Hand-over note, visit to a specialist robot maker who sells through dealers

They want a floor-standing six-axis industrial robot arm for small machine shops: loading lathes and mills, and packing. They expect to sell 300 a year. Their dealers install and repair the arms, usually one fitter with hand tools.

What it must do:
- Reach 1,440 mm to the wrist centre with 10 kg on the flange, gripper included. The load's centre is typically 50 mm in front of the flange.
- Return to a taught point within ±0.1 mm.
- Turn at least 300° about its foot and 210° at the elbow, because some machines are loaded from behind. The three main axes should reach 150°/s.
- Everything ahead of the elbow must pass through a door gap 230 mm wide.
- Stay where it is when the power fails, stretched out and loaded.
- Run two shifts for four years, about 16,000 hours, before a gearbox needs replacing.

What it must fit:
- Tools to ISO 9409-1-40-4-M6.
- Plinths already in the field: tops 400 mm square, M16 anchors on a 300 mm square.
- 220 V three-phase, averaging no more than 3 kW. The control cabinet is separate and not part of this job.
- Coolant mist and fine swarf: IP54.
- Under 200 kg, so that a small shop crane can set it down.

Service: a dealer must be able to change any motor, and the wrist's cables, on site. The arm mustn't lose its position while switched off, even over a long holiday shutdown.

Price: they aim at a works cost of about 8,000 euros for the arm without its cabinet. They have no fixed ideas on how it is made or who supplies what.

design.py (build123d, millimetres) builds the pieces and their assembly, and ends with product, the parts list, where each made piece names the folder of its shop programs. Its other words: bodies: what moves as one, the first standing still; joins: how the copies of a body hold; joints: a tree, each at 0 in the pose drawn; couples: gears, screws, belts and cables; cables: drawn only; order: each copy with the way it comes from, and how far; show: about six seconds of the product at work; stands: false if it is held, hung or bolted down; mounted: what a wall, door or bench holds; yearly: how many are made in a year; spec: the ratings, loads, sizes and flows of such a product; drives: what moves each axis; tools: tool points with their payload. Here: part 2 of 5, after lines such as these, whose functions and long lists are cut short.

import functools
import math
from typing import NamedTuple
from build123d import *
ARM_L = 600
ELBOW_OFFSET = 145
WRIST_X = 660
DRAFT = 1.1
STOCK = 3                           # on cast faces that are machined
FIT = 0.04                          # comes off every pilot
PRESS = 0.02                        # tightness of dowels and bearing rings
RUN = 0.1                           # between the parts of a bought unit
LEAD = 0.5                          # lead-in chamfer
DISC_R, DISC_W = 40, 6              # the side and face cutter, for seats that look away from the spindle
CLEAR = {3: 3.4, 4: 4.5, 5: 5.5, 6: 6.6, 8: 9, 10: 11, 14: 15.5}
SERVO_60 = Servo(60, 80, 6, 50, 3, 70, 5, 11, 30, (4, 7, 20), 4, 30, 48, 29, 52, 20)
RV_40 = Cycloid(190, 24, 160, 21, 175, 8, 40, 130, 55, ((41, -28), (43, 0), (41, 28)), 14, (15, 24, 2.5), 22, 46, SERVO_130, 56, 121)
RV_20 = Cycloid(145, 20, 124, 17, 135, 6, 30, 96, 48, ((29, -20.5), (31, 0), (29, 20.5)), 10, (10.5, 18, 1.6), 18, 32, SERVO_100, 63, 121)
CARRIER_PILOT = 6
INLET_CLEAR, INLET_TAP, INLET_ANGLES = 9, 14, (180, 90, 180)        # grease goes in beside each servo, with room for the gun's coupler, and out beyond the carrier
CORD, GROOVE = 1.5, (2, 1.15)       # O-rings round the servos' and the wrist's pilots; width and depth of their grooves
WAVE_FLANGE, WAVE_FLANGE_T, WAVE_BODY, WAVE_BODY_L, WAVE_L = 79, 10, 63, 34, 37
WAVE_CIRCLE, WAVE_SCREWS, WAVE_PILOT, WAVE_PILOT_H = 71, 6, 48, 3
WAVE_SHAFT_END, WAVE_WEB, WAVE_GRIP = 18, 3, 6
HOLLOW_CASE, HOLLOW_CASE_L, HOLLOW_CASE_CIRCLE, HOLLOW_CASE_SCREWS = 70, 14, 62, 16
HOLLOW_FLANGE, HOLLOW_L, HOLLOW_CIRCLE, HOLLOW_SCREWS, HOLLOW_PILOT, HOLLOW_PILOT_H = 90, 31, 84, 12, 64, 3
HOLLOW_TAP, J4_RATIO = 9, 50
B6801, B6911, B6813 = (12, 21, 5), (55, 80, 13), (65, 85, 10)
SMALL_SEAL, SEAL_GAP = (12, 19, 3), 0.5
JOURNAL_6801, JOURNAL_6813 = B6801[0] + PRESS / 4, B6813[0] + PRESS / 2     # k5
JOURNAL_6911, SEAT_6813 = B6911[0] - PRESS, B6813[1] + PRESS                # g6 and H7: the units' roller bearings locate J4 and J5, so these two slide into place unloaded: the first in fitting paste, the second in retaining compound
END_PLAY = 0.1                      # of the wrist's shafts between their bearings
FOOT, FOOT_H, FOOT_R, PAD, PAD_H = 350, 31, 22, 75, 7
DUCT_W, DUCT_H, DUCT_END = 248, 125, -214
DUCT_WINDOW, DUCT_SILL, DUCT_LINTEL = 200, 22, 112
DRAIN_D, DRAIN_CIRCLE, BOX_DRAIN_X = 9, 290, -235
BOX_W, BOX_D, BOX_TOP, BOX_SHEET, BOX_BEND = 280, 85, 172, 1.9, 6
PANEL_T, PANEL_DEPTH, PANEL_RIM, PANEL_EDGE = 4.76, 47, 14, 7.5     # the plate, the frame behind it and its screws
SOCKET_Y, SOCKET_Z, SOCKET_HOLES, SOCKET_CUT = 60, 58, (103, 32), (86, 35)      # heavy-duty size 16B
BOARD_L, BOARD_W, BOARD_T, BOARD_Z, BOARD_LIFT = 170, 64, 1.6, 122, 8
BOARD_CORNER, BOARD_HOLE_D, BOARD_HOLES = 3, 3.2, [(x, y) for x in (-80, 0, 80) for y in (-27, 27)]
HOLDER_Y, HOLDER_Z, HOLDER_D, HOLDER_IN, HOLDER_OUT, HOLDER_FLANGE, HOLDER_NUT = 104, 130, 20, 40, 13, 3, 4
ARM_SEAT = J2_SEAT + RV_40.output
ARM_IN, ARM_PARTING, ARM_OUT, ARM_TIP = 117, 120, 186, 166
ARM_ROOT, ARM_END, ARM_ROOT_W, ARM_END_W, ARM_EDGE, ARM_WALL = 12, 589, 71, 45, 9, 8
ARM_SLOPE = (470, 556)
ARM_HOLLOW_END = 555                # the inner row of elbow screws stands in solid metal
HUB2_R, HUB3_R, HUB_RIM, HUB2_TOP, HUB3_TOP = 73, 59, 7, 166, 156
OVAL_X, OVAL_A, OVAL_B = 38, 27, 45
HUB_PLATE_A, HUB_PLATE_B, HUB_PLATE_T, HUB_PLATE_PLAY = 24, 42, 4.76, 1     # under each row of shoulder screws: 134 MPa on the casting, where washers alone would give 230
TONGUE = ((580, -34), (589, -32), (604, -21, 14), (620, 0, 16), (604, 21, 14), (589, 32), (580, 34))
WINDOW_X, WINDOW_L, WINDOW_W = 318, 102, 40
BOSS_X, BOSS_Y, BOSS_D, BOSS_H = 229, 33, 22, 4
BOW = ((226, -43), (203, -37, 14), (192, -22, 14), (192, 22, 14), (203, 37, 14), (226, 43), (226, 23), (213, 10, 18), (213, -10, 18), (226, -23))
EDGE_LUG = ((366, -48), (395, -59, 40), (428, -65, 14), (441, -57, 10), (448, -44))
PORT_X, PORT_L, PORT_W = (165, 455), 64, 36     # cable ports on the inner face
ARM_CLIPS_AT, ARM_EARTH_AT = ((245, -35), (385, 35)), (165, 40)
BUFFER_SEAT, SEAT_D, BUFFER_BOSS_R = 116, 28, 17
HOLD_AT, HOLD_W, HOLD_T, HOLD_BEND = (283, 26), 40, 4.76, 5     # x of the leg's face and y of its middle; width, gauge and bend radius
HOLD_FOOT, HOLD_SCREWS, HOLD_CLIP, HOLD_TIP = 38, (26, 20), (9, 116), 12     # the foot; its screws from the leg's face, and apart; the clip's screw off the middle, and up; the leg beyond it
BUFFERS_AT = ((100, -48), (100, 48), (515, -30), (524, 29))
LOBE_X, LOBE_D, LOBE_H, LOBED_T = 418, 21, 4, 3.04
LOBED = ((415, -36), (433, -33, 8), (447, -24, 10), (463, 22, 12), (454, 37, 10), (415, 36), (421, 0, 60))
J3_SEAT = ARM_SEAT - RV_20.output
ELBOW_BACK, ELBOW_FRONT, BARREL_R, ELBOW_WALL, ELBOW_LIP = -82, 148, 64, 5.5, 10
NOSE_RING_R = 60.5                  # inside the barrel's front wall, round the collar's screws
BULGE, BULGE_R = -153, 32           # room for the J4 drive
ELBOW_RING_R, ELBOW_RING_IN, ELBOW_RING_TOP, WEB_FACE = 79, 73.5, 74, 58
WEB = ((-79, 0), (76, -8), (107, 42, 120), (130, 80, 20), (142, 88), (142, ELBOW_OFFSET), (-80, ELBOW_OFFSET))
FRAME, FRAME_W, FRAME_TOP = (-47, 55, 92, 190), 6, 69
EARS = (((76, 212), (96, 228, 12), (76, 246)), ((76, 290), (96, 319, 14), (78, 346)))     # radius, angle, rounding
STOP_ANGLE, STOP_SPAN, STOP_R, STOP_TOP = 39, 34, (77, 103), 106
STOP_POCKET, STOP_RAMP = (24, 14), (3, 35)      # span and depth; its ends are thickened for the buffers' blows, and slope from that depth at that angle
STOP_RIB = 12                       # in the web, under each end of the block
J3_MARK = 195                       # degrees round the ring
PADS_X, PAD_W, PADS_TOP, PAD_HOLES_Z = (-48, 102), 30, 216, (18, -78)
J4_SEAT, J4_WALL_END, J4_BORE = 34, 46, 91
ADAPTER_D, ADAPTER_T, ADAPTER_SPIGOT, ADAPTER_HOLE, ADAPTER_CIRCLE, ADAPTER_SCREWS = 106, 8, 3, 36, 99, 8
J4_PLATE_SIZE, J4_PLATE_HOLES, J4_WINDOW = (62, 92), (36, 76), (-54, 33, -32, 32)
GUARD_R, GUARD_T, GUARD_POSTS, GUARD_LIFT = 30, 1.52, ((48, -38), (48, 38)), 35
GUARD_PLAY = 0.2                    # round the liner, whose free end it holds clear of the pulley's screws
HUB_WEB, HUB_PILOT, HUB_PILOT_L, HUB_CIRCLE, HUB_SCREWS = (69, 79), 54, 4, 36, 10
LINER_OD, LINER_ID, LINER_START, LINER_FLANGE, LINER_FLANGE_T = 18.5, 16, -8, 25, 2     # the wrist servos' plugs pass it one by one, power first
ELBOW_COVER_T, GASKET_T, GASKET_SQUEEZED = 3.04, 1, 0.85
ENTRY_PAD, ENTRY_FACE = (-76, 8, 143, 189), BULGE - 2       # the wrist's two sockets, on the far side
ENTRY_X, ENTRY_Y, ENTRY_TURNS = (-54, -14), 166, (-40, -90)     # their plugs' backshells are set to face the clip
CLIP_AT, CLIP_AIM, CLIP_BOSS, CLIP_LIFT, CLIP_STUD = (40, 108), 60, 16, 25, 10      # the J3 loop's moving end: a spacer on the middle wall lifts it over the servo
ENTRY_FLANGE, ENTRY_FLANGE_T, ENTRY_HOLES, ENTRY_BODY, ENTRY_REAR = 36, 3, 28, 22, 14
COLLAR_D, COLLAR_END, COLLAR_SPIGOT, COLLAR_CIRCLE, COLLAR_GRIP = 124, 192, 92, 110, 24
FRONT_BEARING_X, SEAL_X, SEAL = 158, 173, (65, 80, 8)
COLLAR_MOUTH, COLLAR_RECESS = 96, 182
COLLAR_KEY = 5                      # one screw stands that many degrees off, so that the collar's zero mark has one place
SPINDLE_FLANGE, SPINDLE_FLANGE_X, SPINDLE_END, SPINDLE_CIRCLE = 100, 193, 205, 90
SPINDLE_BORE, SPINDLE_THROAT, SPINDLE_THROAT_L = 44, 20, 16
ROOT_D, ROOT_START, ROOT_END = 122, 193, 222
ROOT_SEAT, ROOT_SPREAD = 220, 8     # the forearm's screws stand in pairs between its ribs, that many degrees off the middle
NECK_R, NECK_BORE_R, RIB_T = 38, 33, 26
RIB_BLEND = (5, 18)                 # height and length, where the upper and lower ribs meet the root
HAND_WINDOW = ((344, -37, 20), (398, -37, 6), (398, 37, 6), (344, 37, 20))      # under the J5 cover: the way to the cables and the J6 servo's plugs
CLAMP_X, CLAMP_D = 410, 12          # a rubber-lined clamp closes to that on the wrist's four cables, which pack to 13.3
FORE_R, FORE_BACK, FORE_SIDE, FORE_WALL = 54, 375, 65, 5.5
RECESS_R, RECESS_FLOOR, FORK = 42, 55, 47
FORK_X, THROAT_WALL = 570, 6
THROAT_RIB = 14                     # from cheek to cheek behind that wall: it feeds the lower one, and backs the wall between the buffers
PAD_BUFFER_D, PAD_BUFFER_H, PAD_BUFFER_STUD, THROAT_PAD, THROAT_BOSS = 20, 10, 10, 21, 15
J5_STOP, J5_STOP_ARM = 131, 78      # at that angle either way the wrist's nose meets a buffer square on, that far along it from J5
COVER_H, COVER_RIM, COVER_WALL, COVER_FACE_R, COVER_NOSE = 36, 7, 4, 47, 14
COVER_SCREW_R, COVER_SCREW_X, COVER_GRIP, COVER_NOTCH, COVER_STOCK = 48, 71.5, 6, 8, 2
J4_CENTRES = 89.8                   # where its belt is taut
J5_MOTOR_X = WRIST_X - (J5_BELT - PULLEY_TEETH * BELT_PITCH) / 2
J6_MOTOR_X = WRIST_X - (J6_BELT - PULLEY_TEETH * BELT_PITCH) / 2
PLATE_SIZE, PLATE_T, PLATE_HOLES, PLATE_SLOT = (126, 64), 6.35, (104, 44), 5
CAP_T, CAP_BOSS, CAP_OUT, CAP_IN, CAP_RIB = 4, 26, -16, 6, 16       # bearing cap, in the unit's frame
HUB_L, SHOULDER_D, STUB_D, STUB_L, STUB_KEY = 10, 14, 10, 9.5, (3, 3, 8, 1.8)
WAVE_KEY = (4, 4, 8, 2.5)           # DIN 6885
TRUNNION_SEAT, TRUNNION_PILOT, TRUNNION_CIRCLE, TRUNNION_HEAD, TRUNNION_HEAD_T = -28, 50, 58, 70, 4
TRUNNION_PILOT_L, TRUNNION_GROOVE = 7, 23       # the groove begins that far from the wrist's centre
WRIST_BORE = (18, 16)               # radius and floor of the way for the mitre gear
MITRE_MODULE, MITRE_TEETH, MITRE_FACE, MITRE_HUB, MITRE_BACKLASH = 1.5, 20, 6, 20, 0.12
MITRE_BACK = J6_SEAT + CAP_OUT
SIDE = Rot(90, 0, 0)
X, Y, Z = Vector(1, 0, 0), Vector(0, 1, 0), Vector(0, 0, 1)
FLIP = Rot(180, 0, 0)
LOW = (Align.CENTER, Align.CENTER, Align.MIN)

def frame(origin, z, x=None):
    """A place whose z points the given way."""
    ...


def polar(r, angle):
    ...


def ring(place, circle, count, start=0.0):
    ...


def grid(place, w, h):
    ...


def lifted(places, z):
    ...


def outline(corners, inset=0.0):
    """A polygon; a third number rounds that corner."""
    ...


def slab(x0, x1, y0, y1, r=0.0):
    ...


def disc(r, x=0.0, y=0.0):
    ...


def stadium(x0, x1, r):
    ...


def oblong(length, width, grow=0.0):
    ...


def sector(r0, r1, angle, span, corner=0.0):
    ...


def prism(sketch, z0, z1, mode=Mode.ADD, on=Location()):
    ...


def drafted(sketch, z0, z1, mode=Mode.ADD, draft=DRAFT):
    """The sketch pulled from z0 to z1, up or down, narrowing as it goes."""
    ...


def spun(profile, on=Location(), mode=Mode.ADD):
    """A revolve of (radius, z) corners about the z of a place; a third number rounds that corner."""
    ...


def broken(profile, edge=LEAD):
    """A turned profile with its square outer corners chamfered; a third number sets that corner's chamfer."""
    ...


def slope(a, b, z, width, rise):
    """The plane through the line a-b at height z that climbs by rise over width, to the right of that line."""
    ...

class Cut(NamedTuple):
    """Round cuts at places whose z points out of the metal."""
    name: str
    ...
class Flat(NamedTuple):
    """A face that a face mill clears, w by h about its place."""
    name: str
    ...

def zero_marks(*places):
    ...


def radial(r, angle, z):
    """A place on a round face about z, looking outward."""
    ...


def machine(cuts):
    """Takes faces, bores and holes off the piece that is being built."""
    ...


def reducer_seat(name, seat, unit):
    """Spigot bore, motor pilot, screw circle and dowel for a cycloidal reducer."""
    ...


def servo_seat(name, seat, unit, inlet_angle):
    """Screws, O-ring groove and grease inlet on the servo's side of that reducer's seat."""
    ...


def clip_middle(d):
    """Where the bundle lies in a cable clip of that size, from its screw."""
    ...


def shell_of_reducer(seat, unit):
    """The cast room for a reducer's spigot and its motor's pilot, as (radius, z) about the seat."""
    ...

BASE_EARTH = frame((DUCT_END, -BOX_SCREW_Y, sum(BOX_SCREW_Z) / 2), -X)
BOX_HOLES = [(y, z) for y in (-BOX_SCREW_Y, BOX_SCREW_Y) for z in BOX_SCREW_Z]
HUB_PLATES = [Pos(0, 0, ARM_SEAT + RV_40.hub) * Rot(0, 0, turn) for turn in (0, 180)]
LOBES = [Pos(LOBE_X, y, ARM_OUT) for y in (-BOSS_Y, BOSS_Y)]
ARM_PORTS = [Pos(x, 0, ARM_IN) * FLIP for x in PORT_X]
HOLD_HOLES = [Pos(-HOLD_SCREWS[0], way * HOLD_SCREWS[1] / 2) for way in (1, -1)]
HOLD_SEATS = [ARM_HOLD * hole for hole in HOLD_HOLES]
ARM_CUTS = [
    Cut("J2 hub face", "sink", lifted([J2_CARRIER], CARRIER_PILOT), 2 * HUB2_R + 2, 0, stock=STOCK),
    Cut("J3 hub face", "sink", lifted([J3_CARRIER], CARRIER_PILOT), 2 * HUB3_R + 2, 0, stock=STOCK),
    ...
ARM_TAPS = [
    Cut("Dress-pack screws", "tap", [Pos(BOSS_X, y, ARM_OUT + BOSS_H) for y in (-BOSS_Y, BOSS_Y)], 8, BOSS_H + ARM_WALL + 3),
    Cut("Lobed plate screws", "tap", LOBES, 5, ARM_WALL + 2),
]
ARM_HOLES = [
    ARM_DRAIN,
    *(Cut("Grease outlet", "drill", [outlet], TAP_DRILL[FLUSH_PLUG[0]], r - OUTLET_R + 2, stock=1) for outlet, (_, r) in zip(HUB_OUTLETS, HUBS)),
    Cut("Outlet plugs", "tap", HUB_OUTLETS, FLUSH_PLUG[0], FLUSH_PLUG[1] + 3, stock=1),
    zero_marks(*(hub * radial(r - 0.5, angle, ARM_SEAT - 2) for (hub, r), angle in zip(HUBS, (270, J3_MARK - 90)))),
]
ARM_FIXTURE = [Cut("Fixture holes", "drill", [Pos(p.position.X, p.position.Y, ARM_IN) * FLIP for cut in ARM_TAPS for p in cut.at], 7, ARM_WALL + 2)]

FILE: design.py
def arm_beam(wall=0.0):
    """The tapering box between the hubs."""
    taper = (ARM_ROOT_W - ARM_END_W) / (ARM_END - ARM_ROOT)
    x0, x1 = (OVAL_X + OVAL_A + wall if wall else ARM_ROOT), (ARM_HOLLOW_END if wall else ARM_END)
    half = [ARM_ROOT_W - wall - taper * (x - ARM_ROOT) for x in (x0, x1)]
    plan = outline([(x0, -half[0]), (x1, -half[1]), (x1, half[1]), (x0, half[0])])
    crown = outline([(-50, ARM_OUT), (ARM_SLOPE[0], ARM_OUT, 150), (ARM_SLOPE[1], ARM_TIP, 60), (ARM_L + 50, ARM_TIP), (ARM_L + 50, 250), (-50, 250)])
    with BuildPart() as p:
        drafted(plan, ARM_IN + wall + 1 if wall else ARM_PARTING, ARM_OUT + 5)
        prism(crown, -100, 100, Mode.SUBTRACT, Pos(0, 0, -wall) * SIDE)
        fillet([e for e in p.edges() if e.center().Z > ARM_TIP - wall - 1 and abs((e % 0.5).X) > 0.9], ARM_EDGE - wall / 2)
        if not wall:
            drafted(plan, ARM_PARTING, ARM_IN, draft=20)
    return p.part


def oval(grow, z0, z1):
    """An upright ellipse round the inner row of shoulder screws; it narrows from z0 to z1."""
    lean = abs(z1 - z0) * math.tan(math.radians(DRAFT + 0.4))
    with BuildPart() as p:
        for z, less in ((z0, 0), (z1, lean)):
            with BuildSketch(Plane.XY.offset(z)):
                with Locations((OVAL_X, 0)):
                    Ellipse(OVAL_A + grow - less, OVAL_B + grow - less)
        loft()
    return p.part


@functools.cache
def arm_skin():
    with BuildPart() as p:
        for x, r, top, unit in ((0, HUB2_R, HUB2_TOP, RV_40), (ARM_L, HUB3_R, HUB3_TOP, RV_20)):
            floor, face = ARM_SEAT + unit.hub + 2, ARM_SEAT - CARRIER_PILOT - STOCK
            spun([(0, face), (r - 0.5, face), (r, ARM_PARTING), (r - 1, top, 2), (r - HUB_RIM, top, 2), (r - HUB_RIM - 1.2, floor, 3), (0, floor)], Pos(x, 0))
        add([arm_beam(), oval(HUB_RIM, ARM_PARTING + 4, ARM_OUT)])
        drafted(outline(TONGUE), ARM_PARTING + 2, ARM_TIP)
        drafted(slab(ARM_END - 16, ARM_END - 0.5, -ARM_END_W - 6, ARM_END_W + 6), ARM_PARTING + 2, HUB3_TOP - 3)
        add(oval(0, ARM_OUT + 1, ARM_SEAT + RV_40.hub + 2), mode=Mode.SUBTRACT)
        for way in (1, -1):
            drafted(slab(-24, -8, way * 64 - 5, way * 64 + 5, 4), ARM_PARTING + 4, HUB2_TOP - 4)
            drafted(disc(BOSS_D / 2, BOSS_X, way * BOSS_Y), ARM_OUT - 1, ARM_OUT + BOSS_H, draft=8)
        prism(outline(BOW), ARM_OUT - 1, ARM_OUT + 2)
        drafted(outline(EDGE_LUG), ARM_PARTING, ARM_OUT - 24)
        for x, y in (*BUFFERS_AT, *(tuple(seat.position)[:2] for seat in HOLD_SEATS), ARM_EARTH_AT):
            drafted(disc(SEAT_D / 2 - 0.5, x, y), ARM_IN + 1, BUFFER_SEAT - 1.5, draft=5)
    return p.part


@functools.cache
def arm_room():
    """The hollow, with the window in the outer face and two cable ports in the inner one."""
    with BuildPart() as p:
        add(arm_beam(ARM_WALL))
        for x, y in BUFFERS_AT:
            prism(disc(BUFFER_BOSS_R, x, y), ARM_IN, ARM_OUT, Mode.SUBTRACT)
        prism(oblong(WINDOW_L, WINDOW_W), -12, 1, on=Pos(WINDOW_X, 0, ARM_OUT))
        for port in ARM_PORTS:
            prism(oblong(PORT_L, PORT_W), -12, 1, on=port)
    return p.part


def hub_plate_oval(grow=0.0):
    with BuildSketch() as s:
        with Locations((OVAL_X, 0)):
            Ellipse(HUB_PLATE_A + grow, HUB_PLATE_B + grow)
    return s.sketch


def hub_plate_outline():
    with BuildSketch() as s:
        add(hub_plate_oval())
        with Locations(*RV_40.row):
            Circle(CLEAR[RV_40.row_screw] / 2, mode=Mode.SUBTRACT)
    return s.sketch


def make_hub_plate():
    """Spreads the load of one row of shoulder screws over the casting."""
    return sheet(hub_plate_outline(), HUB_PLATE_T)


def make_upper_arm():
    with BuildPart() as p:
        add(arm_skin())
        add(arm_room(), mode=Mode.SUBTRACT)
        for seat in HUB_PLATES:
            prism(hub_plate_oval(HUB_PLATE_PLAY), 0, STOCK, Mode.SUBTRACT, seat)
        machine([*ARM_TAPS, *ARM_HOLES, *ARM_FIXTURE, *ARM_CUTS])
    return p.part


HOLD_TAP = Cut("Clip screw", "tap", [frame((0, -HOLD_CLIP[0], HOLD_CLIP[1]), X, Z)], 6, HOLD_T + 2)


def make_harness_bracket():
    """An angle: its foot lies on z = 0, and its leg's face on x = 0."""
    top = HOLD_CLIP[1] + HOLD_TIP
    side = outline([(-HOLD_FOOT, 0), (0, 0, HOLD_BEND + HOLD_T), (0, top), (-HOLD_T, top), (-HOLD_T, HOLD_T, HOLD_BEND), (-HOLD_FOOT, HOLD_T)])
    with BuildPart() as p:
        prism(side, -HOLD_W / 2, HOLD_W / 2, on=SIDE)
        fillet([*p.edges().filter_by(Axis.Z).group_by(Axis.X)[0], *p.edges().filter_by(Axis.X).group_by(Axis.Z)[-1]], HOLD_BEND)
        with Locations(*HOLD_HOLES):
            Cylinder(CLEAR[6] / 2, HOLD_T, align=LOW, mode=Mode.SUBTRACT)
        machine([HOLD_TAP])
    return p.part


# ================================================================ elbow housing
J3_CASE = Pos(0, 0, J3_SEAT)
ALONG_J4 = frame((0, ELBOW_OFFSET, 0), X, -Z)       # z along the forearm, x toward the bulge
J4_WALL = ALONG_J4 * Pos(0, 0, J4_SEAT) * FLIP
J4_PLATE = frame((J4_SEAT, ELBOW_OFFSET, -J4_CENTRES), -X, Z)       # z to the rear, x toward the J4 axis
GUARD_SEATS = [J4_WALL * Pos(x, y) for x, y in GUARD_POSTS]
ELBOW_REAR = ALONG_J4 * Pos(0, 0, ELBOW_BACK) * FLIP
ELBOW_NOSE = ALONG_J4 * Pos(0, 0, ELBOW_FRONT)
COVER_CIRCLE = BARREL_R - ELBOW_LIP / 2
ELBOW_COVER_HOLES = [*(polar(COVER_CIRCLE, a) for a in (120, 180, 240)), *((x, way * y) for x, y in ((28, 58.5), (100, 57), (-BULGE - 5, 24)) for way in (1, -1))]
ENTRIES = [frame((x, ENTRY_Y, ENTRY_FACE), -Z, -Y) for x in ENTRY_X]     # power, encoders
ELBOW_CLIP = Pos(*CLIP_AT, ENTRY_FACE) * Rot(0, 0, CLIP_AIM + 180) * FLIP


def collar_screws(place):
    first, *rest = ring(place, COLLAR_CIRCLE, 8, 22.5)
    return [place * Pos(*polar(COLLAR_CIRCLE / 2, 22.5 + COLLAR_KEY)), *rest]


# The adapter's screws lie close to the barrel's wall, so they are drilled and tapped in a jig, with long tools
ELBOW_HOLES = [
    Cut("Adapter screws", "tap", ring(J4_WALL, ADAPTER_CIRCLE, ADAPTER_SCREWS, 22.5), 4, J4_WALL_END - J4_SEAT + 2),
    zero_marks(radial(ELBOW_RING_R - 1.5, J3_MARK, ELBOW_RING_TOP - 5)),
]
PAD_TAPS = Cut("Accessory screws", "tap", [frame((x, PADS_TOP, z), Y) for x in PADS_X for z in PAD_HOLES_Z], 6, 8)
ELBOW_CUTS = [
    Cut("J3 reducer seat", "sink", [J3_CASE], 2 * ELBOW_RING_IN, 0, stock=ELBOW_RING_TOP - J3_SEAT, cored=RV_20.spigot - 8),
    *reducer_seat("J3", J3_CASE, RV_20),
    *servo_seat("J3", J3_CASE, RV_20, INLET_ANGLES[2]),
    Flat("J3 motor seat", J3_CASE * Pos(0, 0, -RV_20.motor_gap) * FLIP, 152, 152, inside=True),
    Flat("Socket pad", frame((sum(ENTRY_PAD[:2]) / 2, sum(ENTRY_PAD[2:]) / 2, ENTRY_FACE), -Z), 124, 76),
    Cut("Socket holes", "drill", ENTRIES, ENTRY_BODY + 1, 2 * ELBOW_WALL),
    Cut("Socket screws", "tap", [place for entry in ENTRIES for place in grid(entry, ENTRY_HOLES, ENTRY_HOLES)], 3, 2 * ELBOW_WALL + 2),
    Cut("Clip seat", "sink", [ELBOW_CLIP], CLIP_BOSS + 4, 0, stock=STOCK),
    Cut("Clip spacer", "tap", [ELBOW_CLIP], 6, CLIP_STUD + 2),
    Flat("Cover face", ELBOW_REAR * Pos(45, 0), 250, 160, STOCK + 2.5),
    Flat("Motor plate seat", J4_PLATE * Pos(6, 0), 112, 100, inside=True),
    Cut("Adapter seat", "sink", [J4_WALL], ADAPTER_D + 1, 0, stock=STOCK, cored=J4_BORE - 2 * STOCK),
    Cut("Plate and guard screws", "tap", [*grid(J4_PLATE, *J4_PLATE_HOLES), *GUARD_SEATS], 5, J4_WALL_END - J4_SEAT + 2),
    Cut("Cover screws", "tap", [ELBOW_REAR * Pos(x, y) for x, y in ELBOW_COVER_HOLES], 4, 9),
    Flat("Collar face", ELBOW_NOSE * Pos(45, 0), 250, 160, STOCK + 2.5),
    Cut("Collar pilot", "bore", [ELBOW_NOSE], COLLAR_SPIGOT, 23, cored=COLLAR_SPIGOT - 2 * STOCK, lead=LEAD),
    Cut("Adapter pilot", "bore", [ALONG_J4 * Pos(0, 0, J4_WALL_END)], J4_BORE, J4_WALL_END - J4_SEAT + 1, stock=1, cored=J4_BORE - 2 * STOCK),
    Cut("Collar screws", "tap", collar_screws(ELBOW_NOSE), 5, 13),
    *(Flat("Accessory pad", frame((x, PADS_TOP, -30), Y), 56, 170, STOCK + 2) for x in PADS_X),
    PAD_TAPS,
]


def elbow_section(inset=0.0):
    """Across the barrel: half round toward the upper arm, and a drafted box on the far side."""
    r, far = BARREL_R - inset, -BULGE - inset
    less = r - far * math.tan(math.radians(DRAFT))
    with BuildSketch() as s:
        Circle(r)
        split(bisect_by=Plane.YZ, keep=Keep.BOTTOM)
        add(outline([(0, -r), (far, -less, BULGE_R - inset), (far, less, BULGE_R - inset), (0, r)]))
    return s.sketch


def barrel(inset, x0, x1):
    """A length of the barrel, its ends drafted."""
    with BuildPart() as ends:
        for z in (BARREL_R + 5, BULGE - 5):
            drafted(slab(x0, x1, 0, 2 * ELBOW_OFFSET), 0, z)
    with BuildPart() as p:
        prism(elbow_section(inset), x0 - 1, x1 + 1, on=ALONG_J4)
        add(ends.part, mode=Mode.INTERSECT)
    return p.part


def stop_pocket():
    """Its ends slope, so that the block is solid behind each face that a buffer strikes."""
    (span, depth), (step, ramp) = STOP_POCKET, STOP_RAMP
    with BuildPart() as p:
        drafted(sector(STOP_R[0] + 4, STOP_R[1] - 4, STOP_ANGLE, span, 3), STOP_TOP, STOP_TOP - depth, draft=2)
        for way in (1, -1):
            a, b = (polar(r, STOP_ANGLE - way * span / 2) for r in STOP_R[::way])
            split(bisect_by=slope(a, b, STOP_TOP - step, *polar(1, ramp)), keep=Keep.TOP)
    return p.part


@functools.cache
def elbow_skin():
    x0, x1, y0, y1 = FRAME
    with BuildPart() as border:
        drafted(slab(x0, x1, y0, y1, 5), 30, FRAME_TOP)
        drafted(slab(x0 + FRAME_W, x1 - FRAME_W, y0 + FRAME_W, y1 - FRAME_W, 3), FRAME_TOP, 29, Mode.SUBTRACT, 2)
    with BuildPart() as p:
        add([barrel(0, ELBOW_BACK - STOCK - 2.5, ELBOW_FRONT + STOCK + 2.5), border.part])
        for pad in (slab(*ENTRY_PAD, 6), disc(CLIP_BOSS / 2, *CLIP_AT)):
            drafted(pad, BULGE + BULGE_R, ENTRY_FACE - STOCK)
        drafted(outline(WEB), 0, WEB_FACE)
        drafted(outline(WEB), 0, -STOCK)
        r, back = ELBOW_RING_R, J3_SEAT - RV_20.motor_gap - STOCK
        spun([(0, back), (r - 9, back), (r - 7, -STOCK), (r - 0.1, -STOCK), (r, 0), (r - 1.5, ELBOW_RING_TOP), (0, ELBOW_RING_TOP)])
        for ear in EARS:
            drafted(outline([(0, 0), *((*polar(radius, angle), *corner) for radius, angle, *corner in ear)]), 0, J3_SEAT - 8)
        drafted(sector(STOP_R[0] - 2, STOP_R[1] + 2, STOP_ANGLE, STOP_SPAN + 3, 5), 0, STOP_TOP)
        add(stop_pocket(), mode=Mode.SUBTRACT)
        spun([(0, ELBOW_RING_TOP + 1), (ELBOW_RING_IN - 2, ELBOW_RING_TOP + 1), (ELBOW_RING_IN - STOCK, J3_SEAT + STOCK), (0, J3_SEAT + STOCK)], mode=Mode.SUBTRACT)
        spun(shell_of_reducer(J3_SEAT, RV_20), J3_CASE, Mode.SUBTRACT)
        for x in PADS_X:
            with BuildPart() as pad:
                for z in (PAD_HOLES_Z[0] + PAD_W, PAD_HOLES_Z[1] - PAD_W):
                    drafted(slab(x - PAD_W / 2, x + PAD_W / 2, ELBOW_OFFSET + 40, PADS_TOP + STOCK + 1), 0, z)
                plan = stadium(-PAD_HOLES_Z[0], -PAD_HOLES_Z[1], PAD_W / 2 + 0.5)
                prism(plan, 0, PADS_TOP + 10, Mode.INTERSECT, frame((x, 0, 0), Y, -Z))
    return p.part


@functools.cache
def elbow_room():
    """Belt room behind the middle wall, motor room before it, and the hollow web."""
    with BuildPart() as p:
        prism(outline(WEB, ELBOW_WALL + 1), 4, WEB_FACE - ELBOW_WALL - 1)
        prism(disc(ELBOW_RING_R), 0, WEB_FACE, Mode.SUBTRACT)
        prism(slab(0, STOP_R[1] + 4, -STOP_RIB / 2, STOP_RIB / 2, 5), 0, WEB_FACE, Mode.SUBTRACT, Rot(0, 0, STOP_ANGLE + STOP_SPAN / 2))
        prism(slab(0, ELBOW_FRONT, -ELBOW_RING_R, STOP_RIB / 2), 0, WEB_FACE, Mode.SUBTRACT, Rot(0, 0, STOP_ANGLE - STOP_SPAN / 2))
        for x0, x1 in ((ELBOW_BACK - 10, ELBOW_BACK + 14), (J4_SEAT - STOCK, J4_WALL_END), (ELBOW_FRONT - 18, ELBOW_FRONT + 10)):
            prism(disc(BARREL_R + 10), x0, x1, Mode.SUBTRACT, ALONG_J4)
        prism(elbow_section(ELBOW_LIP), ELBOW_BACK - 6, ELBOW_BACK + 15, on=ALONG_J4)
        prism(elbow_section(ELBOW_WALL), ELBOW_BACK + 14, J4_SEAT - STOCK, on=ALONG_J4)
        with BuildPart(mode=Mode.PRIVATE) as front:
            prism(elbow_section(ELBOW_WALL), J4_WALL_END, ELBOW_FRONT - ELBOW_WALL - 0.5, on=ALONG_J4)
            prism(disc(NOSE_RING_R), ELBOW_FRONT - 18, ELBOW_FRONT, Mode.SUBTRACT, ALONG_J4)
        add(front.part)
        prism(disc(J4_BORE / 2 - STOCK), J4_SEAT - 5, J4_WALL_END + 1, on=ALONG_J4)
        prism(slab(*J4_WINDOW, 6), J4_SEAT - J4_WALL_END - 1, 5, on=J4_PLATE)
        prism(disc(COLLAR_SPIGOT / 2 - STOCK), ELBOW_FRONT - 20, ELBOW_FRONT + 6, on=ALONG_J4)
    return p.part


def make_elbow_housing():
    with BuildPart() as p:
        add(elbow_skin())
        add(elbow_room(), mode=Mode.SUBTRACT)
        machine([*ELBOW_CUTS, *ELBOW_HOLES])
    return p.part


# ================================================================ forearm and its covers
ALONG_X = frame((0, 0, 0), X)
FORE_MIDDLE = (FORE_BACK + WRIST_X) / 2
COVER_HOLES = [(FORE_BACK - COVER_SCREW_R, 0), (WRIST_X + COVER_SCREW_R, 0), *((FORE_MIDDLE + i * COVER_SCREW_X, j * COVER_SCREW_R) for i in (-1, 1) for j in (-1, 1))]
FORE_SIDES = (Location(), FLIP)     # the J5 side, the J6 side
MOTORS_X = (J5_MOTOR_X, J6_MOTOR_X)
FORE_ROOT = frame((ROOT_START, 0, 0), -X)
ROOT_HEADS = [place for side in (-1, 1) for place in ring(Pos(0, 0, ROOT_SEAT), SPINDLE_CIRCLE, 4, 45 + side * ROOT_SPREAD)]
ROOT_SCALLOPS = [ALONG_X * Rot(0, 0, angle) * Pos(NECK_R + 1 + DISC_R, 0, ROOT_SEAT) for angle in range(45, 360, 90)]     # the screws' seats, one between each two ribs
FORE_CLAMP = Pos(CLAMP_X, -clip_middle(CLAMP_D).Y, RECESS_FLOOR)
J5_UNIT = Pos(WRIST_X, 0, RECESS_FLOOR + WAVE_FLANGE_T) * FLIP
MOTOR_WINDOW = (-45, 34, -33, 33)
THROAT_SEATS = [Pos(WRIST_X, 0) * Rot(0, 0, way * J5_STOP) * frame((J5_STOP_ARM, way * (WAVE_BODY / 2 + PAD_BUFFER_H), 0), -way * Y) for way in (1, -1)]

FOREARM_HOLES = [
    Cut("Buffer studs", "tap", THROAT_SEATS, 6, PAD_BUFFER_STUD + 2),
    zero_marks(frame((ROOT_START + 5, 0, -ROOT_D / 2), -Z), frame((WRIST_X + FORE_R, 0, -FORK - 3.5), X)),
]
FOREARM_CUTS = [
    *(Flat("Cover face", side * Pos(FORE_MIDDLE, 0, FORE_SIDE), WRIST_X - FORE_BACK + 2 * FORE_R + 20, 2 * FORE_R + 14) for side in FORE_SIDES),
    Cut("J5 unit pilot", "bore", [Pos(WRIST_X, 0, FORK) * FLIP], WAVE_BODY, RECESS_FLOOR - FORK + STOCK, stock=1, cored=WAVE_BODY - 2 * STOCK),
    Cut("J5 unit pilot", "sink", [Pos(WRIST_X, 0, RECESS_FLOOR)], WAVE_BODY, LEAD, cored=WAVE_BODY, lead=LEAD),
    Cut("J5 unit screws", "tap", ring(Pos(WRIST_X, 0, RECESS_FLOOR), WAVE_CIRCLE, WAVE_SCREWS), 4, RECESS_FLOOR - FORK + 2),
    Cut("Support bearing seat", "bore", [FLIP * Pos(WRIST_X, 0, FORE_SIDE)], SEAT_6813, FORE_SIDE - FORK + 1, cored=B6813[1] - 2 * STOCK - 2, lead=2 * LEAD),
    Cut("Cover screws", "tap", [side * Pos(x, y, FORE_SIDE) for side in FORE_SIDES for x, y in COVER_HOLES], 4, 9),
    Cut("Motor plate screws", "tap", [place for side, x in zip(FORE_SIDES, MOTORS_X) for place in grid(side * Pos(x, 0, RECESS_FLOOR), *PLATE_HOLES)], 5, 12),
    Cut("Clamp screw", "tap", [FORE_CLAMP], 5, RECESS_FLOOR - FORK + 2),
    Flat("Root face", FORE_ROOT, ROOT_D + 24, ROOT_D + 24, STOCK + 1),
    Cut("Spindle pilot", "bore", [FORE_ROOT], SPINDLE_FLANGE, SPINDLE_END - ROOT_START, cored=2 * NECK_BORE_R, lead=LEAD),
    Cut("Spindle screws", "drill", [ALONG_X * head * Pos(0, 0, SPINDLE_END - ROOT_SEAT) * FLIP for head in ROOT_HEADS], CLEAR[5], ROOT_END - SPINDLE_END + 1),
]


@functools.cache
def forearm_skin():
    with BuildPart() as p:
        for way in (1, -1):
            drafted(stadium(FORE_BACK, WRIST_X, FORE_R + 0.7), 0, way * (FORE_SIDE + STOCK))
            drafted(slab(ROOT_END - 5, FORE_BACK - 10, -RIB_T / 2, RIB_T / 2), 0, way * FORE_R)
            drafted(slab(ROOT_END - 5, FORE_BACK - 2, -FORE_R, FORE_R), 0, way * RIB_T / 2)
        fillet([e for e in p.edges().filter_by(Axis.X) if e.center().X < FORE_BACK - FORE_R and e.length > 50 and max(abs(e.center().Y), abs(e.center().Z)) > FORE_R - 1 and abs(e.center().Z) > 1], 4)
        prism(disc(NECK_R), ROOT_END - 5, FORE_BACK, on=ALONG_X)
        high, long = FORE_R + RIB_BLEND[0], ROOT_END + RIB_BLEND[1]
        for way in (1, -1):
            drafted(outline([(ROOT_END - 1, -high), (long, 1 - FORE_R), (long, FORE_R - 1), (ROOT_END - 1, high)]), 0, way * (RIB_T / 2 - 5))
        with BuildPart() as root:
            for way in (1, -1):
                drafted(slab(ROOT_START - STOCK - 1, ROOT_END + 0.6, -ROOT_D, ROOT_D), 0, way * ROOT_D)
            prism(disc(ROOT_D / 2), ROOT_START - 10, ROOT_END + 10, Mode.INTERSECT, ALONG_X)
        for way in (1, -1):
            drafted(stadium(FORE_BACK, WRIST_X, RECESS_R - 2), way * (FORE_SIDE + STOCK), way * (RECESS_FLOOR + 2), Mode.SUBTRACT, 3)
    return p.part


def throat_bosses():
    """One for each J5 buffer, aslant through the throat's wall."""
    with BuildPart() as p:
        for seat in THROAT_SEATS:
            prism(disc(PAD_BUFFER_D / 2 + 2), -THROAT_PAD, 0, on=seat)
    return p.part


@functools.cache
def forearm_room():
    """The neck's bore and the motor room, with a window for each wrist servo and one for a hand."""
    with BuildPart() as p:
        with BuildSketch() as plan:
            add(stadium(FORE_BACK, WRIST_X, FORE_R - FORE_WALL))
            split(bisect_by=Plane.YZ.offset(FORK_X - THROAT_WALL), keep=Keep.BOTTOM)
        extrude(amount=FORK, both=True)
        fillet(p.edges().filter_by(Plane.XY), 4)
        prism(slab(FORK_X - THROAT_BOSS, FORK_X, -THROAT_RIB / 2, THROAT_RIB / 2, 3), -FORK, FORK, Mode.SUBTRACT)
        add(throat_bosses(), mode=Mode.SUBTRACT)
        prism(disc(NECK_BORE_R), ROOT_START - STOCK - 2, FORE_BACK, on=ALONG_X)
        for side, x in zip(FORE_SIDES, MOTORS_X):
            prism(slab(*MOTOR_WINDOW, 6), FORK - 5, RECESS_FLOOR + STOCK, on=side * Pos(x, 0))
        prism(outline(HAND_WINDOW), FORK - 5, RECESS_FLOOR + STOCK)
    return p.part


@functools.cache
def fork_gap():
    """The gap between the cheeks, with a cored hole in each."""
    with BuildPart() as p:
        prism(slab(FORK_X, WRIST_X + FORE_R + 20, -FORK, FORK, 8), -FORE_R - 10, FORE_R + 10, on=frame((0, 0, 0), Y))
        add(throat_bosses(), mode=Mode.SUBTRACT)
        prism(disc(WAVE_BODY / 2 - STOCK, WRIST_X), 0, RECESS_FLOOR + STOCK)
        prism(disc(B6813[1] / 2 - STOCK - 1, WRIST_X), -RECESS_FLOOR - STOCK, 0)
    return p.part


def make_forearm():
    with BuildPart() as p:
        add(forearm_skin())
        add([forearm_room(), fork_gap()], mode=Mode.SUBTRACT)
        for side in FORE_SIDES:
            prism(stadium(FORE_BACK, WRIST_X, RECESS_R), RECESS_FLOOR, FORE_SIDE + STOCK, Mode.SUBTRACT, side)
        for scallop in ROOT_SCALLOPS:
            prism(disc(DISC_R), 0, DISC_W, Mode.SUBTRACT, scallop)
        machine([*FOREARM_CUTS, *FOREARM_HOLES])
    return p.part


COVER_CUTS = [
    Flat("Joint face", FLIP * Pos(FORE_MIDDLE, 0), WRIST_X - FORE_BACK + 2 * FORE_R + 20, 2 * FORE_R + 14, COVER_STOCK),
    Cut("Screw seats", "sink", [Pos(x, y, COVER_GRIP) for x, y in COVER_HOLES], COVER_NOTCH, 0, stock=2),
    Cut("Screw holes", "drill", [Pos(x, y, COVER_GRIP) for x, y in COVER_HOLES], CLEAR[4], COVER_GRIP + 1),
]


def cover_dome(wall=0.0):
    """Nearly upright at the rim, then leaning in to the flat face; the nose leans further."""
    r = FORE_R - 0.5 - wall
    with BuildPart() as p:
        for z, radius, nose in ((-COVER_STOCK - bool(wall), r, 0), (COVER_RIM, r - 0.4, 0), (COVER_H - wall, COVER_FACE_R - wall * 0.8, COVER_NOSE - wall / 2)):
            with BuildSketch(Plane.XY.offset(z)):
                add(stadium(FORE_BACK, WRIST_X - nose, radius))
        loft(ruled=True)
        fillet(p.edges().group_by(Axis.Z)[-1], 5 - wall / 2)
    return p.part


@functools.cache
def cover_skin():
    """The dome, with a notch from its edge to each screw."""
    with BuildPart() as p:
        add(cover_dome())
        for x, y in COVER_HOLES:
            outward = math.degrees(math.atan2(y, 0 if y else x - FORE_MIDDLE))
            drafted(Pos(x, y) * Rot(0, 0, outward) * stadium(0, 14, COVER_NOTCH / 2 + 1), COVER_H + 1, COVER_GRIP + 1.5, Mode.SUBTRACT, 2)
    return p.part


@functools.cache
def cover_room():
    with BuildPart() as p:
        add(cover_dome(COVER_WALL))
        for x, y in COVER_HOLES:
            drafted(disc(COVER_NOTCH / 2 + 4.4, x, y), COVER_H, -4, Mode.SUBTRACT, 2)
    return p.part


def make_forearm_cover():
    with BuildPart() as p:
        add(cover_skin())
        add(cover_room(), mode=Mode.SUBTRACT)
        machine(COVER_CUTS)
    return p.part


# ================================================================ connector box
BOX_BACK = DUCT_END - BOX_D
PANEL_X = DUCT_END - PANEL_DEPTH
PANEL = frame((PANEL_X, 0, 0), X)                   # x across the box, y up, z toward the duct
PANEL_GAP = 0.8
SOCKETS = [Pos(y, SOCKET_Z, -PANEL_T) * FLIP for y in (SOCKET_Y, -SOCKET_Y)]        # power, signal
HOLDERS = [Pos(y, HOLDER_Z, -PANEL_T) * FLIP for y in (-HOLDER_Y, HOLDER_Y)]
BOARD = Pos(0, BOARD_Z, BOARD_LIFT)
BOARD_POSTS = [Pos(x, BOARD_Z + y) for x, y in BOARD_HOLES]
BOX_INSIDE = (BOX_SHEET - BOX_W / 2, BOX_W / 2 - BOX_SHEET, PAD_H + BOX_SHEET, BOX_TOP - BOX_SHEET)
PANEL_HOLES = [(y, z) for y in (BOX_INSIDE[0] + PANEL_EDGE, 0, BOX_INSIDE[1] - PANEL_EDGE) for z in (BOX_INSIDE[2] + PANEL_EDGE, BOX_INSIDE[3] - PANEL_EDGE)]
BOX_FRAME_CUTS = [Cut("Plate screws", "tap", [Pos(y, z, PANEL_T) for y, z in PANEL_HOLES], 5, PANEL_T + 2)]
CHASSIS_BEND = 2
PANEL_CUTS = [
    Cut("Socket screws", "tap", [place for socket in SOCKETS for place in grid(socket, *SOCKET_HOLES)], 4, PANEL_T + 1.5),
    Cut("Board spacers", "tap", [post * FLIP for post in lifted(BOARD_POSTS, -PANEL_T)], 3, PANEL_T + 1.5),
]


def box_outline(inset, low):
    half, top, r = BOX_W / 2 - inset, BOX_TOP - inset, BOX_BEND + BOX_SHEET - inset
    return outline([(-half, low), (half, low), (half, top, r), (-half, top, r)])


def make_box_hood():
    with BuildPart() as p:
        prism(box_outline(0, PAD_H), BOX_BACK, DUCT_END, on=ALONG_X)
        prism(box_outline(BOX_SHEET, 0), BOX_BACK, DUCT_END, Mode.SUBTRACT, ALONG_X)
    return p.part


def chassis_wall(low):
    """The wall that lies on the duct, bedded in flange sealant, with its window and screw holes."""
    with BuildSketch() as s:
        add(box_outline(BOX_SHEET, low))
        add(slab(-DUCT_WINDOW / 2, DUCT_WINDOW / 2, DUCT_SILL, DUCT_LINTEL, 10), mode=Mode.SUBTRACT)
        with Locations(*BOX_HOLES):
            Circle(CLEAR[5] / 2, mode=Mode.SUBTRACT)
        add(disc(CLEAR[6] / 2, BASE_EARTH.position.Y, BASE_EARTH.position.Z), mode=Mode.SUBTRACT)
    return s.sketch


def make_box_chassis():
    bend_top, half, inner = PAD_H + BOX_SHEET + CHASSIS_BEND, BOX_W / 2 - BOX_SHEET, DUCT_END - BOX_SHEET
    floor = outline([(BOX_BACK, PAD_H), (DUCT_END, PAD_H, CHASSIS_BEND + BOX_SHEET), (DUCT_END, bend_top + 1), (inner, bend_top + 1),
                     (inner, PAD_H + BOX_SHEET, CHASSIS_BEND), (BOX_BACK, PAD_H + BOX_SHEET)])
    with BuildPart() as p:
        prism(floor, -half, half, on=SIDE)
        prism(chassis_wall(bend_top), inner, DUCT_END, on=ALONG_X)
        prism(disc(DRAIN_D / 2, BOX_DRAIN_X), PAD_H, bend_top, Mode.SUBTRACT)
    return p.part


def box_inside(inset, corner):
    y0, y1, z0, z1 = BOX_INSIDE
    return slab(y0 + inset, y1 - inset, z0 + inset, z1 - inset, corner)


def box_frame_outline():
    with BuildSketch() as s:
        add(box_outline(BOX_SHEET, BOX_INSIDE[2]))
        add(box_inside(PANEL_RIM, BOX_BEND), mode=Mode.SUBTRACT)
    return s.sketch


def make_box_frame():
    """Welded into the box all round, as the seat of the connector plate's gasket."""
    with BuildPart() as p:
        extrude(box_frame_outline(), amount=PANEL_T)
        machine(BOX_FRAME_CUTS)
    return p.part


def panel_outline(gasket=False):
    with BuildSketch() as s:
        add(box_inside(PANEL_GAP, BOX_BEND))
        with Locations(*PANEL_HOLES):
            Circle(CLEAR[5] / 2, mode=Mode.SUBTRACT)
        if gasket:
            add(box_inside(PANEL_RIM, BOX_BEND), mode=Mode.SUBTRACT)
        else:
            with Locations((-SOCKET_Y, SOCKET_Z), (SOCKET_Y, SOCKET_Z)):
                RectangleRounded(*SOCKET_CUT, 2, mode=Mode.SUBTRACT)
            with Locations((-HOLDER_Y, HOLDER_Z), (HOLDER_Y, HOLDER_Z)):
                Circle(HOLDER_D / 2 + 0.2, mode=Mode.SUBTRACT)
    return s.sketch


def make_box_gasket():
    return sheet(panel_outline(gasket=True), GASKET_T)


def make_connector_plate():
    """Recessed in the back of the box."""
    with BuildPart() as p:
        prism(panel_outline(), -PANEL_T, 0)
        machine(PANEL_CUTS)
    return p.part


def make_encoder_board():
    """Shares out the encoders' supply and that of their two backup cells."""
    with BuildPart() as p:
        with BuildSketch():
            RectangleRounded(BOARD_L, BOARD_W, BOARD_CORNER)
            with Locations(*BOARD_HOLES):
                Circle(BOARD_HOLE_D / 2, mode=Mode.SUBTRACT)
        extrude(amount=BOARD_T)
    return p.part


# ================================================================ turned pieces: profiles are (radius, z)
def turned(profile, cuts=()):
    with BuildPart() as p:
        spun(profile)
        machine(cuts)
    return p.part


def key_outline(key):
    """Seen along x: a round-ended key that lies along z."""
    with BuildSketch() as s:
        SlotOverall(key[2], key[0], rotation=90)
    return s.sketch


def keyseat(key, shaft_d, z):
    """The place of a key in its seat: its z points away from the shaft's axis, along +x."""
    return frame((shaft_d / 2 - key[3], 0, z), X)


COLLAR_PROFILE = broken([(B6911[1] / 2 - 3, ELBOW_FRONT - 5), ((COLLAR_SPIGOT - FIT) / 2, ELBOW_FRONT - 5), ((COLLAR_SPIGOT - FIT) / 2, ELBOW_FRONT), (COLLAR_D / 2, ELBOW_FRONT),
                         (COLLAR_D / 2, COLLAR_END), (COLLAR_MOUTH / 2, COLLAR_END), (COLLAR_MOUTH / 2, COLLAR_RECESS), ((B6911[1] - PRESS) / 2, COLLAR_RECESS),
                         ((B6911[1] - PRESS) / 2, FRONT_BEARING_X), (B6911[1] / 2 - 3, FRONT_BEARING_X)])
COLLAR_HEADS = collar_screws(Pos(0, 0, ELBOW_FRONT + COLLAR_GRIP))
COLLAR_MARK = zero_marks(radial(COLLAR_D / 2, 0, COLLAR_END - 5))
COLLAR_CUTS = [
    Cut("Counterbores", "sink", COLLAR_HEADS, 9.5, 0, stock=COLLAR_END - ELBOW_FRONT - COLLAR_GRIP),
    Cut("Screw holes", "drill", COLLAR_HEADS, CLEAR[5], COLLAR_GRIP + 1),
]


def make_j4_collar():
    return turned(COLLAR_PROFILE, [*COLLAR_CUTS, COLLAR_MARK])


SPINDLE_START, SPINDLE_SHOULDER = HUB_WEB[1], FRONT_BEARING_X + B6911[2] + SEAL_GAP
SPINDLE_R, LINER_SEAT = (HUB_PILOT - FIT) / 2, (LINER_FLANGE / 2 + RUN, SPINDLE_START + LINER_FLANGE_T + RUN)
SPINDLE_PROFILE = broken([(LINER_SEAT[0], SPINDLE_START), (SPINDLE_R, SPINDLE_START), (SPINDLE_R, FRONT_BEARING_X - 8), (JOURNAL_6911 / 2, FRONT_BEARING_X - 3), (JOURNAL_6911 / 2, SPINDLE_SHOULDER),
                          (SEAL[0] / 2, SPINDLE_SHOULDER, 1.2), (SEAL[0] / 2, SPINDLE_FLANGE_X), ((SPINDLE_FLANGE - FIT) / 2, SPINDLE_FLANGE_X), ((SPINDLE_FLANGE - FIT) / 2, SPINDLE_END),
                          (SPINDLE_BORE / 2, SPINDLE_END, 1.2), (SPINDLE_BORE / 2, SPINDLE_START + SPINDLE_THROAT_L), (SPINDLE_THROAT / 2, SPINDLE_START + SPINDLE_THROAT_L, 0),
                          (SPINDLE_THROAT / 2, LINER_SEAT[1]), LINER_SEAT])
J4_HUB_HEADS = ring(Pos(0, 0, SPINDLE_START + SPINDLE_THROAT_L), HUB_CIRCLE, HUB_SCREWS)
SPINDLE_CUTS = [
    Cut("Forearm screws", "tap", lifted(ROOT_HEADS, SPINDLE_END - ROOT_SEAT), 5, SPINDLE_END - SPINDLE_FLANGE_X + 2),
    Cut("Hub screws", "drill", ring(Pos(0, 0, SPINDLE_START) * FLIP, HUB_CIRCLE, HUB_SCREWS), CLEAR[4], SPINDLE_THROAT_L + 1),
]


def make_j4_spindle():
    """Hollow for the wrist cables. With the forearm off, its screws are reached down its bore, and it slides forward out of bearing and seal."""
    return turned(SPINDLE_PROFILE, SPINDLE_CUTS)


HUB_BACK, HUB_FRONT = J4_SEAT + HOLLOW_L, HUB_WEB[1] + HUB_PILOT_L
HUB_BORE = LINER_OD + 2 * RUN
HUB_PROFILE = broken([(HOLLOW_PILOT / 2, HUB_BACK), (HOLLOW_FLANGE / 2, HUB_BACK), (HOLLOW_FLANGE / 2, HUB_WEB[1]), (HUB_PILOT / 2 + 4, HUB_WEB[1]), (HUB_PILOT / 2 + 4, HUB_FRONT), (HUB_PILOT / 2, HUB_FRONT),
                      (HUB_PILOT / 2, HUB_WEB[1]), (HUB_BORE / 2, HUB_WEB[1]), (HUB_BORE / 2, HUB_WEB[0]), (HOLLOW_PILOT / 2, HUB_WEB[0])])
HUB_CUTS = [
    Cut("Spindle screws", "tap", ring(Pos(0, 0, HUB_WEB[0]) * FLIP, HUB_CIRCLE, HUB_SCREWS), 4, HUB_WEB[1] - HUB_WEB[0] + 2),
    Cut("Unit screws", "tap", ring(Pos(0, 0, HUB_BACK) * FLIP, HOLLOW_CIRCLE, HOLLOW_SCREWS), 3, HOLLOW_TAP),
]


def make_j4_hub():
    """Joins the hollow unit's output to the spindle, with a pilot on each."""
    return turned(HUB_PROFILE, HUB_CUTS)


LINER_END = SPINDLE_START + LINER_FLANGE_T
LINER_PROFILE = broken([(LINER_ID / 2, LINER_START, 0.8), (LINER_OD / 2, LINER_START, 0.3), (LINER_OD / 2, SPINDLE_START), (LINER_FLANGE / 2, SPINDLE_START, 0.3), (LINER_FLANGE / 2, LINER_END, 0.3),
                        (LINER_ID / 2, LINER_END, 1.2)])


def make_cable_liner():
    """Keeps the wrist's cables off the J4 unit's fast hollow shaft; its flange is shut in between hub and spindle."""
    return turned(LINER_PROFILE)


ADAPTER_PROFILE = broken([(ADAPTER_HOLE / 2, -ADAPTER_T), (ADAPTER_D / 2, -ADAPTER_T), (ADAPTER_D / 2, 0), ((J4_BORE - FIT) / 2, 0), ((J4_BORE - FIT) / 2, ADAPTER_SPIGOT, 1), (HOLLOW_CASE / 2, ADAPTER_SPIGOT),
                          (HOLLOW_CASE / 2, 0), (ADAPTER_HOLE / 2, 0)])
ADAPTER_CUTS = [
    Cut("Housing screws", "drill", ring(Pos(0, 0, -ADAPTER_T) * FLIP, ADAPTER_CIRCLE, ADAPTER_SCREWS, 22.5), CLEAR[4], ADAPTER_T + 1),
    Cut("Unit screws", "drill", ring(Pos(0, 0, -ADAPTER_T) * FLIP, HOLLOW_CASE_CIRCLE, HOLLOW_CASE_SCREWS), CLEAR[3], ADAPTER_T + 1),
]


def make_j4_adapter():
    """Centres the hollow unit's case in the middle wall, whose bore lets the unit's flange pass."""
    return turned(ADAPTER_PROFILE, ADAPTER_CUTS)


def guard_outline():
    (x, y0), (_, y1) = GUARD_POSTS
    with BuildSketch() as s:
        add([stadium(0, J4_CENTRES, GUARD_R), slab(x - 9, x + 9, y0 - 8, y1 + 8, 6)])
        Circle(LINER_OD / 2 + GUARD_PLAY, mode=Mode.SUBTRACT)
        with Locations(*GUARD_POSTS):
            Circle(CLEAR[5] / 2, mode=Mode.SUBTRACT)
    return s.sketch


def make_belt_guard():
    """Parts the J4 belt from the wrist's cables."""
    return sheet(guard_outline(), GUARD_T)


def elbow_cover_outline(opening=False):
    with BuildSketch() as s:
        add(elbow_section(0.5))
        if opening:
            add(elbow_section(ELBOW_LIP), mode=Mode.SUBTRACT)
        with Locations(*ELBOW_COVER_HOLES):
            Circle(CLEAR[4] / 2, mode=Mode.SUBTRACT)
    return s.sketch


def sheet(sketch, thickness):
    with BuildPart() as p:
        extrude(sketch, amount=thickness)
    return p.part


def make_elbow_cover():
    return sheet(elbow_cover_outline(), ELBOW_COVER_T)


def make_elbow_gasket():
    return sheet(elbow_cover_outline(opening=True), GASKET_T)


def forearm_gasket_outline():
    with BuildSketch() as s:
        add(stadium(FORE_BACK, WRIST_X, FORE_R - 0.7))
        add(stadium(FORE_BACK, WRIST_X, RECESS_R), mode=Mode.SUBTRACT)
        with Locations(*COVER_HOLES):
            Circle(CLEAR[4] / 2, mode=Mode.SUBTRACT)
    return s.sketch


def make_forearm_gasket():
    return sheet(forearm_gasket_outline(), GASKET_T)


def lobed_outline():
    with BuildSketch() as s:
        add(outline(LOBED))
        with Locations((LOBE_X, -BOSS_Y), (LOBE_X, BOSS_Y)):
            Circle(LOBE_D / 2 + 0.5)
            Circle(CLEAR[5] / 2, mode=Mode.SUBTRACT)
        fillet([v for v in s.vertices() if min((Vector(v) - lobe.position + Z * ARM_OUT).length for lobe in LOBES) < LOBE_D / 2 + 1
                and len([e for e in s.edges() if e.geom_type == GeomType.LINE and e.distance_to(v) < 0.01]) == 1], 2)
    return s.sketch


def make_lobed_plate():
    return sheet(lobed_outline(), LOBED_T)


PLATE_CUTS = [
    Cut("Motor pilot", "bore", [Pos(0, 0, PLATE_T)], SERVO_60.pilot, PLATE_T + 0.5, cored=SERVO_60.pilot - 2),
    Cut("Motor screws", "tap", ring(Pos(0, 0, PLATE_T), SERVO_60.circle, 4, 45), 5, PLATE_T + 2),
]


def plate_outline(size, holes):
    with BuildSketch() as s:
        RectangleRounded(*size, 6)
        Circle(PLATE_CUTS[0].cored / 2, mode=Mode.SUBTRACT)
        with GridLocations(*holes, 2, 2):
            SlotCenterToCenter(PLATE_SLOT, CLEAR[5], mode=Mode.SUBTRACT)
    return s.sketch


def slotted_plate(size, holes):
    """Slides in its slots to tension a belt."""
    with BuildPart() as p:
        extrude(plate_outline(size, holes), amount=PLATE_T)
        machine(PLATE_CUTS)
    return p.part


def make_motor_plate():
    return slotted_plate(PLATE_SIZE, PLATE_HOLES)


def make_j4_motor_plate():
    return slotted_plate(J4_PLATE_SIZE, J4_PLATE_HOLES)


SEAT_R = (B6801[1] - PRESS / 2) / 2
SEAL_R, SEAL_DEPTH = SMALL_SEAL[1] / 2, B6801[2] + SEAL_GAP + SMALL_SEAL[2]        # a lip seal lies behind each bearing that faces grease
CAP_STEP = (WRIST_BORE[0] - RUN, -CAP_T - 2)        # carries the O-ring that closes the wrist's gear room
CAP_PROFILE = broken([(SEAT_R, CAP_OUT), (CAP_BOSS / 2, CAP_OUT), (CAP_BOSS / 2, CAP_STEP[1]), CAP_STEP, (CAP_STEP[0], -CAP_T),
                      ((WAVE_FLANGE - FIT) / 2, -CAP_T), ((WAVE_FLANGE - FIT) / 2, 0), ((WAVE_PILOT - FIT) / 2, 0),
                      ((WAVE_PILOT - FIT) / 2, WAVE_PILOT_H - 0.5), (CAP_BOSS / 2, WAVE_PILOT_H - 0.5), (CAP_BOSS / 2, CAP_IN), (SEAT_R, CAP_IN), (SEAT_R, CAP_IN - B6801[2]),
                      (SEAL_R, CAP_IN - B6801[2], 0.3), (SEAL_R, CAP_IN - SEAL_DEPTH), (CAP_RIB / 2, CAP_IN - SEAL_DEPTH, 0), (CAP_RIB / 2, CAP_OUT + B6801[2] + END_PLAY, 0), (SEAT_R, CAP_OUT + B6801[2] + END_PLAY)], 0.4)
CAP_CUTS = [Cut("Screw holes", "drill", ring(Location(), WAVE_CIRCLE, WAVE_SCREWS), CLEAR[4], CAP_T + 1)]


def make_bearing_cap():
    """Carries a wrist unit's input shaft in two ball bearings, with a lip seal between them."""
    return turned(CAP_PROFILE, CAP_CUTS)


STUB_R, JOURNAL_R = (STUB_D - FIT / 2) / 2, JOURNAL_6801 / 2
INPUT_START = CAP_OUT - STUB_L
INPUT_PROFILE = broken([(0, INPUT_START), (STUB_R, INPUT_START), (STUB_R, CAP_OUT), (JOURNAL_R, CAP_OUT), (JOURNAL_R, CAP_IN), (SHOULDER_D / 2, CAP_IN, 0), (SHOULDER_D / 2, CAP_IN + 1.2, 0),
                        ((SERVO_60.shaft - FIT / 2) / 2, CAP_IN + 1.2), ((SERVO_60.shaft - FIT / 2) / 2, WAVE_SHAFT_END), (0, WAVE_SHAFT_END)], 0.3)
INPUT_KEYS = [(STUB_KEY, keyseat(STUB_KEY, STUB_D, CAP_OUT - STUB_L / 2)), (WAVE_KEY, keyseat(WAVE_KEY, SERVO_60.shaft, WAVE_SHAFT_END - 1.2 - WAVE_KEY[2] / 2))]
CROSS_END = RECESS_FLOOR + WAVE_FLANGE_T - CAP_OUT
CROSS_BEARING = CROSS_END - B6801[2] - END_PLAY
CROSS_PROFILE = broken([(0, MITRE_BACK - STUB_L), (STUB_R, MITRE_BACK - STUB_L), (STUB_R, MITRE_BACK), (JOURNAL_R, MITRE_BACK), (JOURNAL_R, CROSS_END), (STUB_R, CROSS_END),
                        (STUB_R, CROSS_END + STUB_L), (0, CROSS_END + STUB_L)], 0.3)
CROSS_KEYS = [(STUB_KEY, keyseat(STUB_KEY, STUB_D, z)) for z in (MITRE_BACK - STUB_L / 2, CROSS_END + STUB_L / 2)]


def end_taps(profile):
    return Cut("End screws", "tap", [Pos(0, 0, profile[-1][1]), Pos(0, 0, profile[0][1]) * FLIP], 4, 10)


def keyed_shaft(profile, keys):
    with BuildPart() as p:
        spun(profile)
        machine([end_taps(profile)])
        for key, seat in keys:
            prism(key_outline(key), 0, key[1], Mode.SUBTRACT, seat)
    return p.part


def make_input_shaft():
    return keyed_shaft(INPUT_PROFILE, INPUT_KEYS)


def make_cross_shaft():
    return keyed_shaft(CROSS_PROFILE, CROSS_KEYS)


TRUNNION_TOP = FORK + B6813[2] + TRUNNION_HEAD_T
TRUNNION_END, TRUNNION_ROOT = -TRUNNION_SEAT - TRUNNION_PILOT_L, TRUNNION_PILOT - 2 * GROOVE[1]
TRUNNION_RING, CAP_RING = (47.5, CORD), (2 * WRIST_BORE[0], CORD)
TRUNNION_PROFILE = broken([(MITRE_HUB / 2 + 2, TRUNNION_END), ((TRUNNION_PILOT - FIT) / 2, TRUNNION_END), ((TRUNNION_PILOT - FIT) / 2, -TRUNNION_SEAT), (JOURNAL_6813 / 2, -TRUNNION_SEAT, 0.3),
                           (JOURNAL_6813 / 2, FORK + B6813[2]), (TRUNNION_HEAD / 2, FORK + B6813[2]), (TRUNNION_HEAD / 2, TRUNNION_TOP), (CAP_BOSS / 2, TRUNNION_TOP), (CAP_BOSS / 2, CROSS_END),
                           (SEAT_R, CROSS_END), (SEAT_R, CROSS_BEARING), (CAP_RIB / 2, CROSS_BEARING, 0), (CAP_RIB / 2, MITRE_BACK + SEAL_DEPTH, 0), (SEAL_R, MITRE_BACK + SEAL_DEPTH),
                           (SEAL_R, MITRE_BACK + B6801[2], 0.3), (SEAT_R, MITRE_BACK + B6801[2]), (SEAT_R, MITRE_BACK), (MITRE_HUB / 2 + 2, MITRE_BACK)])
TRUNNION_HEADS = ring(Pos(0, 0, TRUNNION_TOP), TRUNNION_CIRCLE, 4, 45)
TRUNNION_CUTS = [Cut("Screw holes", "drill", TRUNNION_HEADS, CLEAR[4], TRUNNION_TOP + TRUNNION_SEAT + 1)]
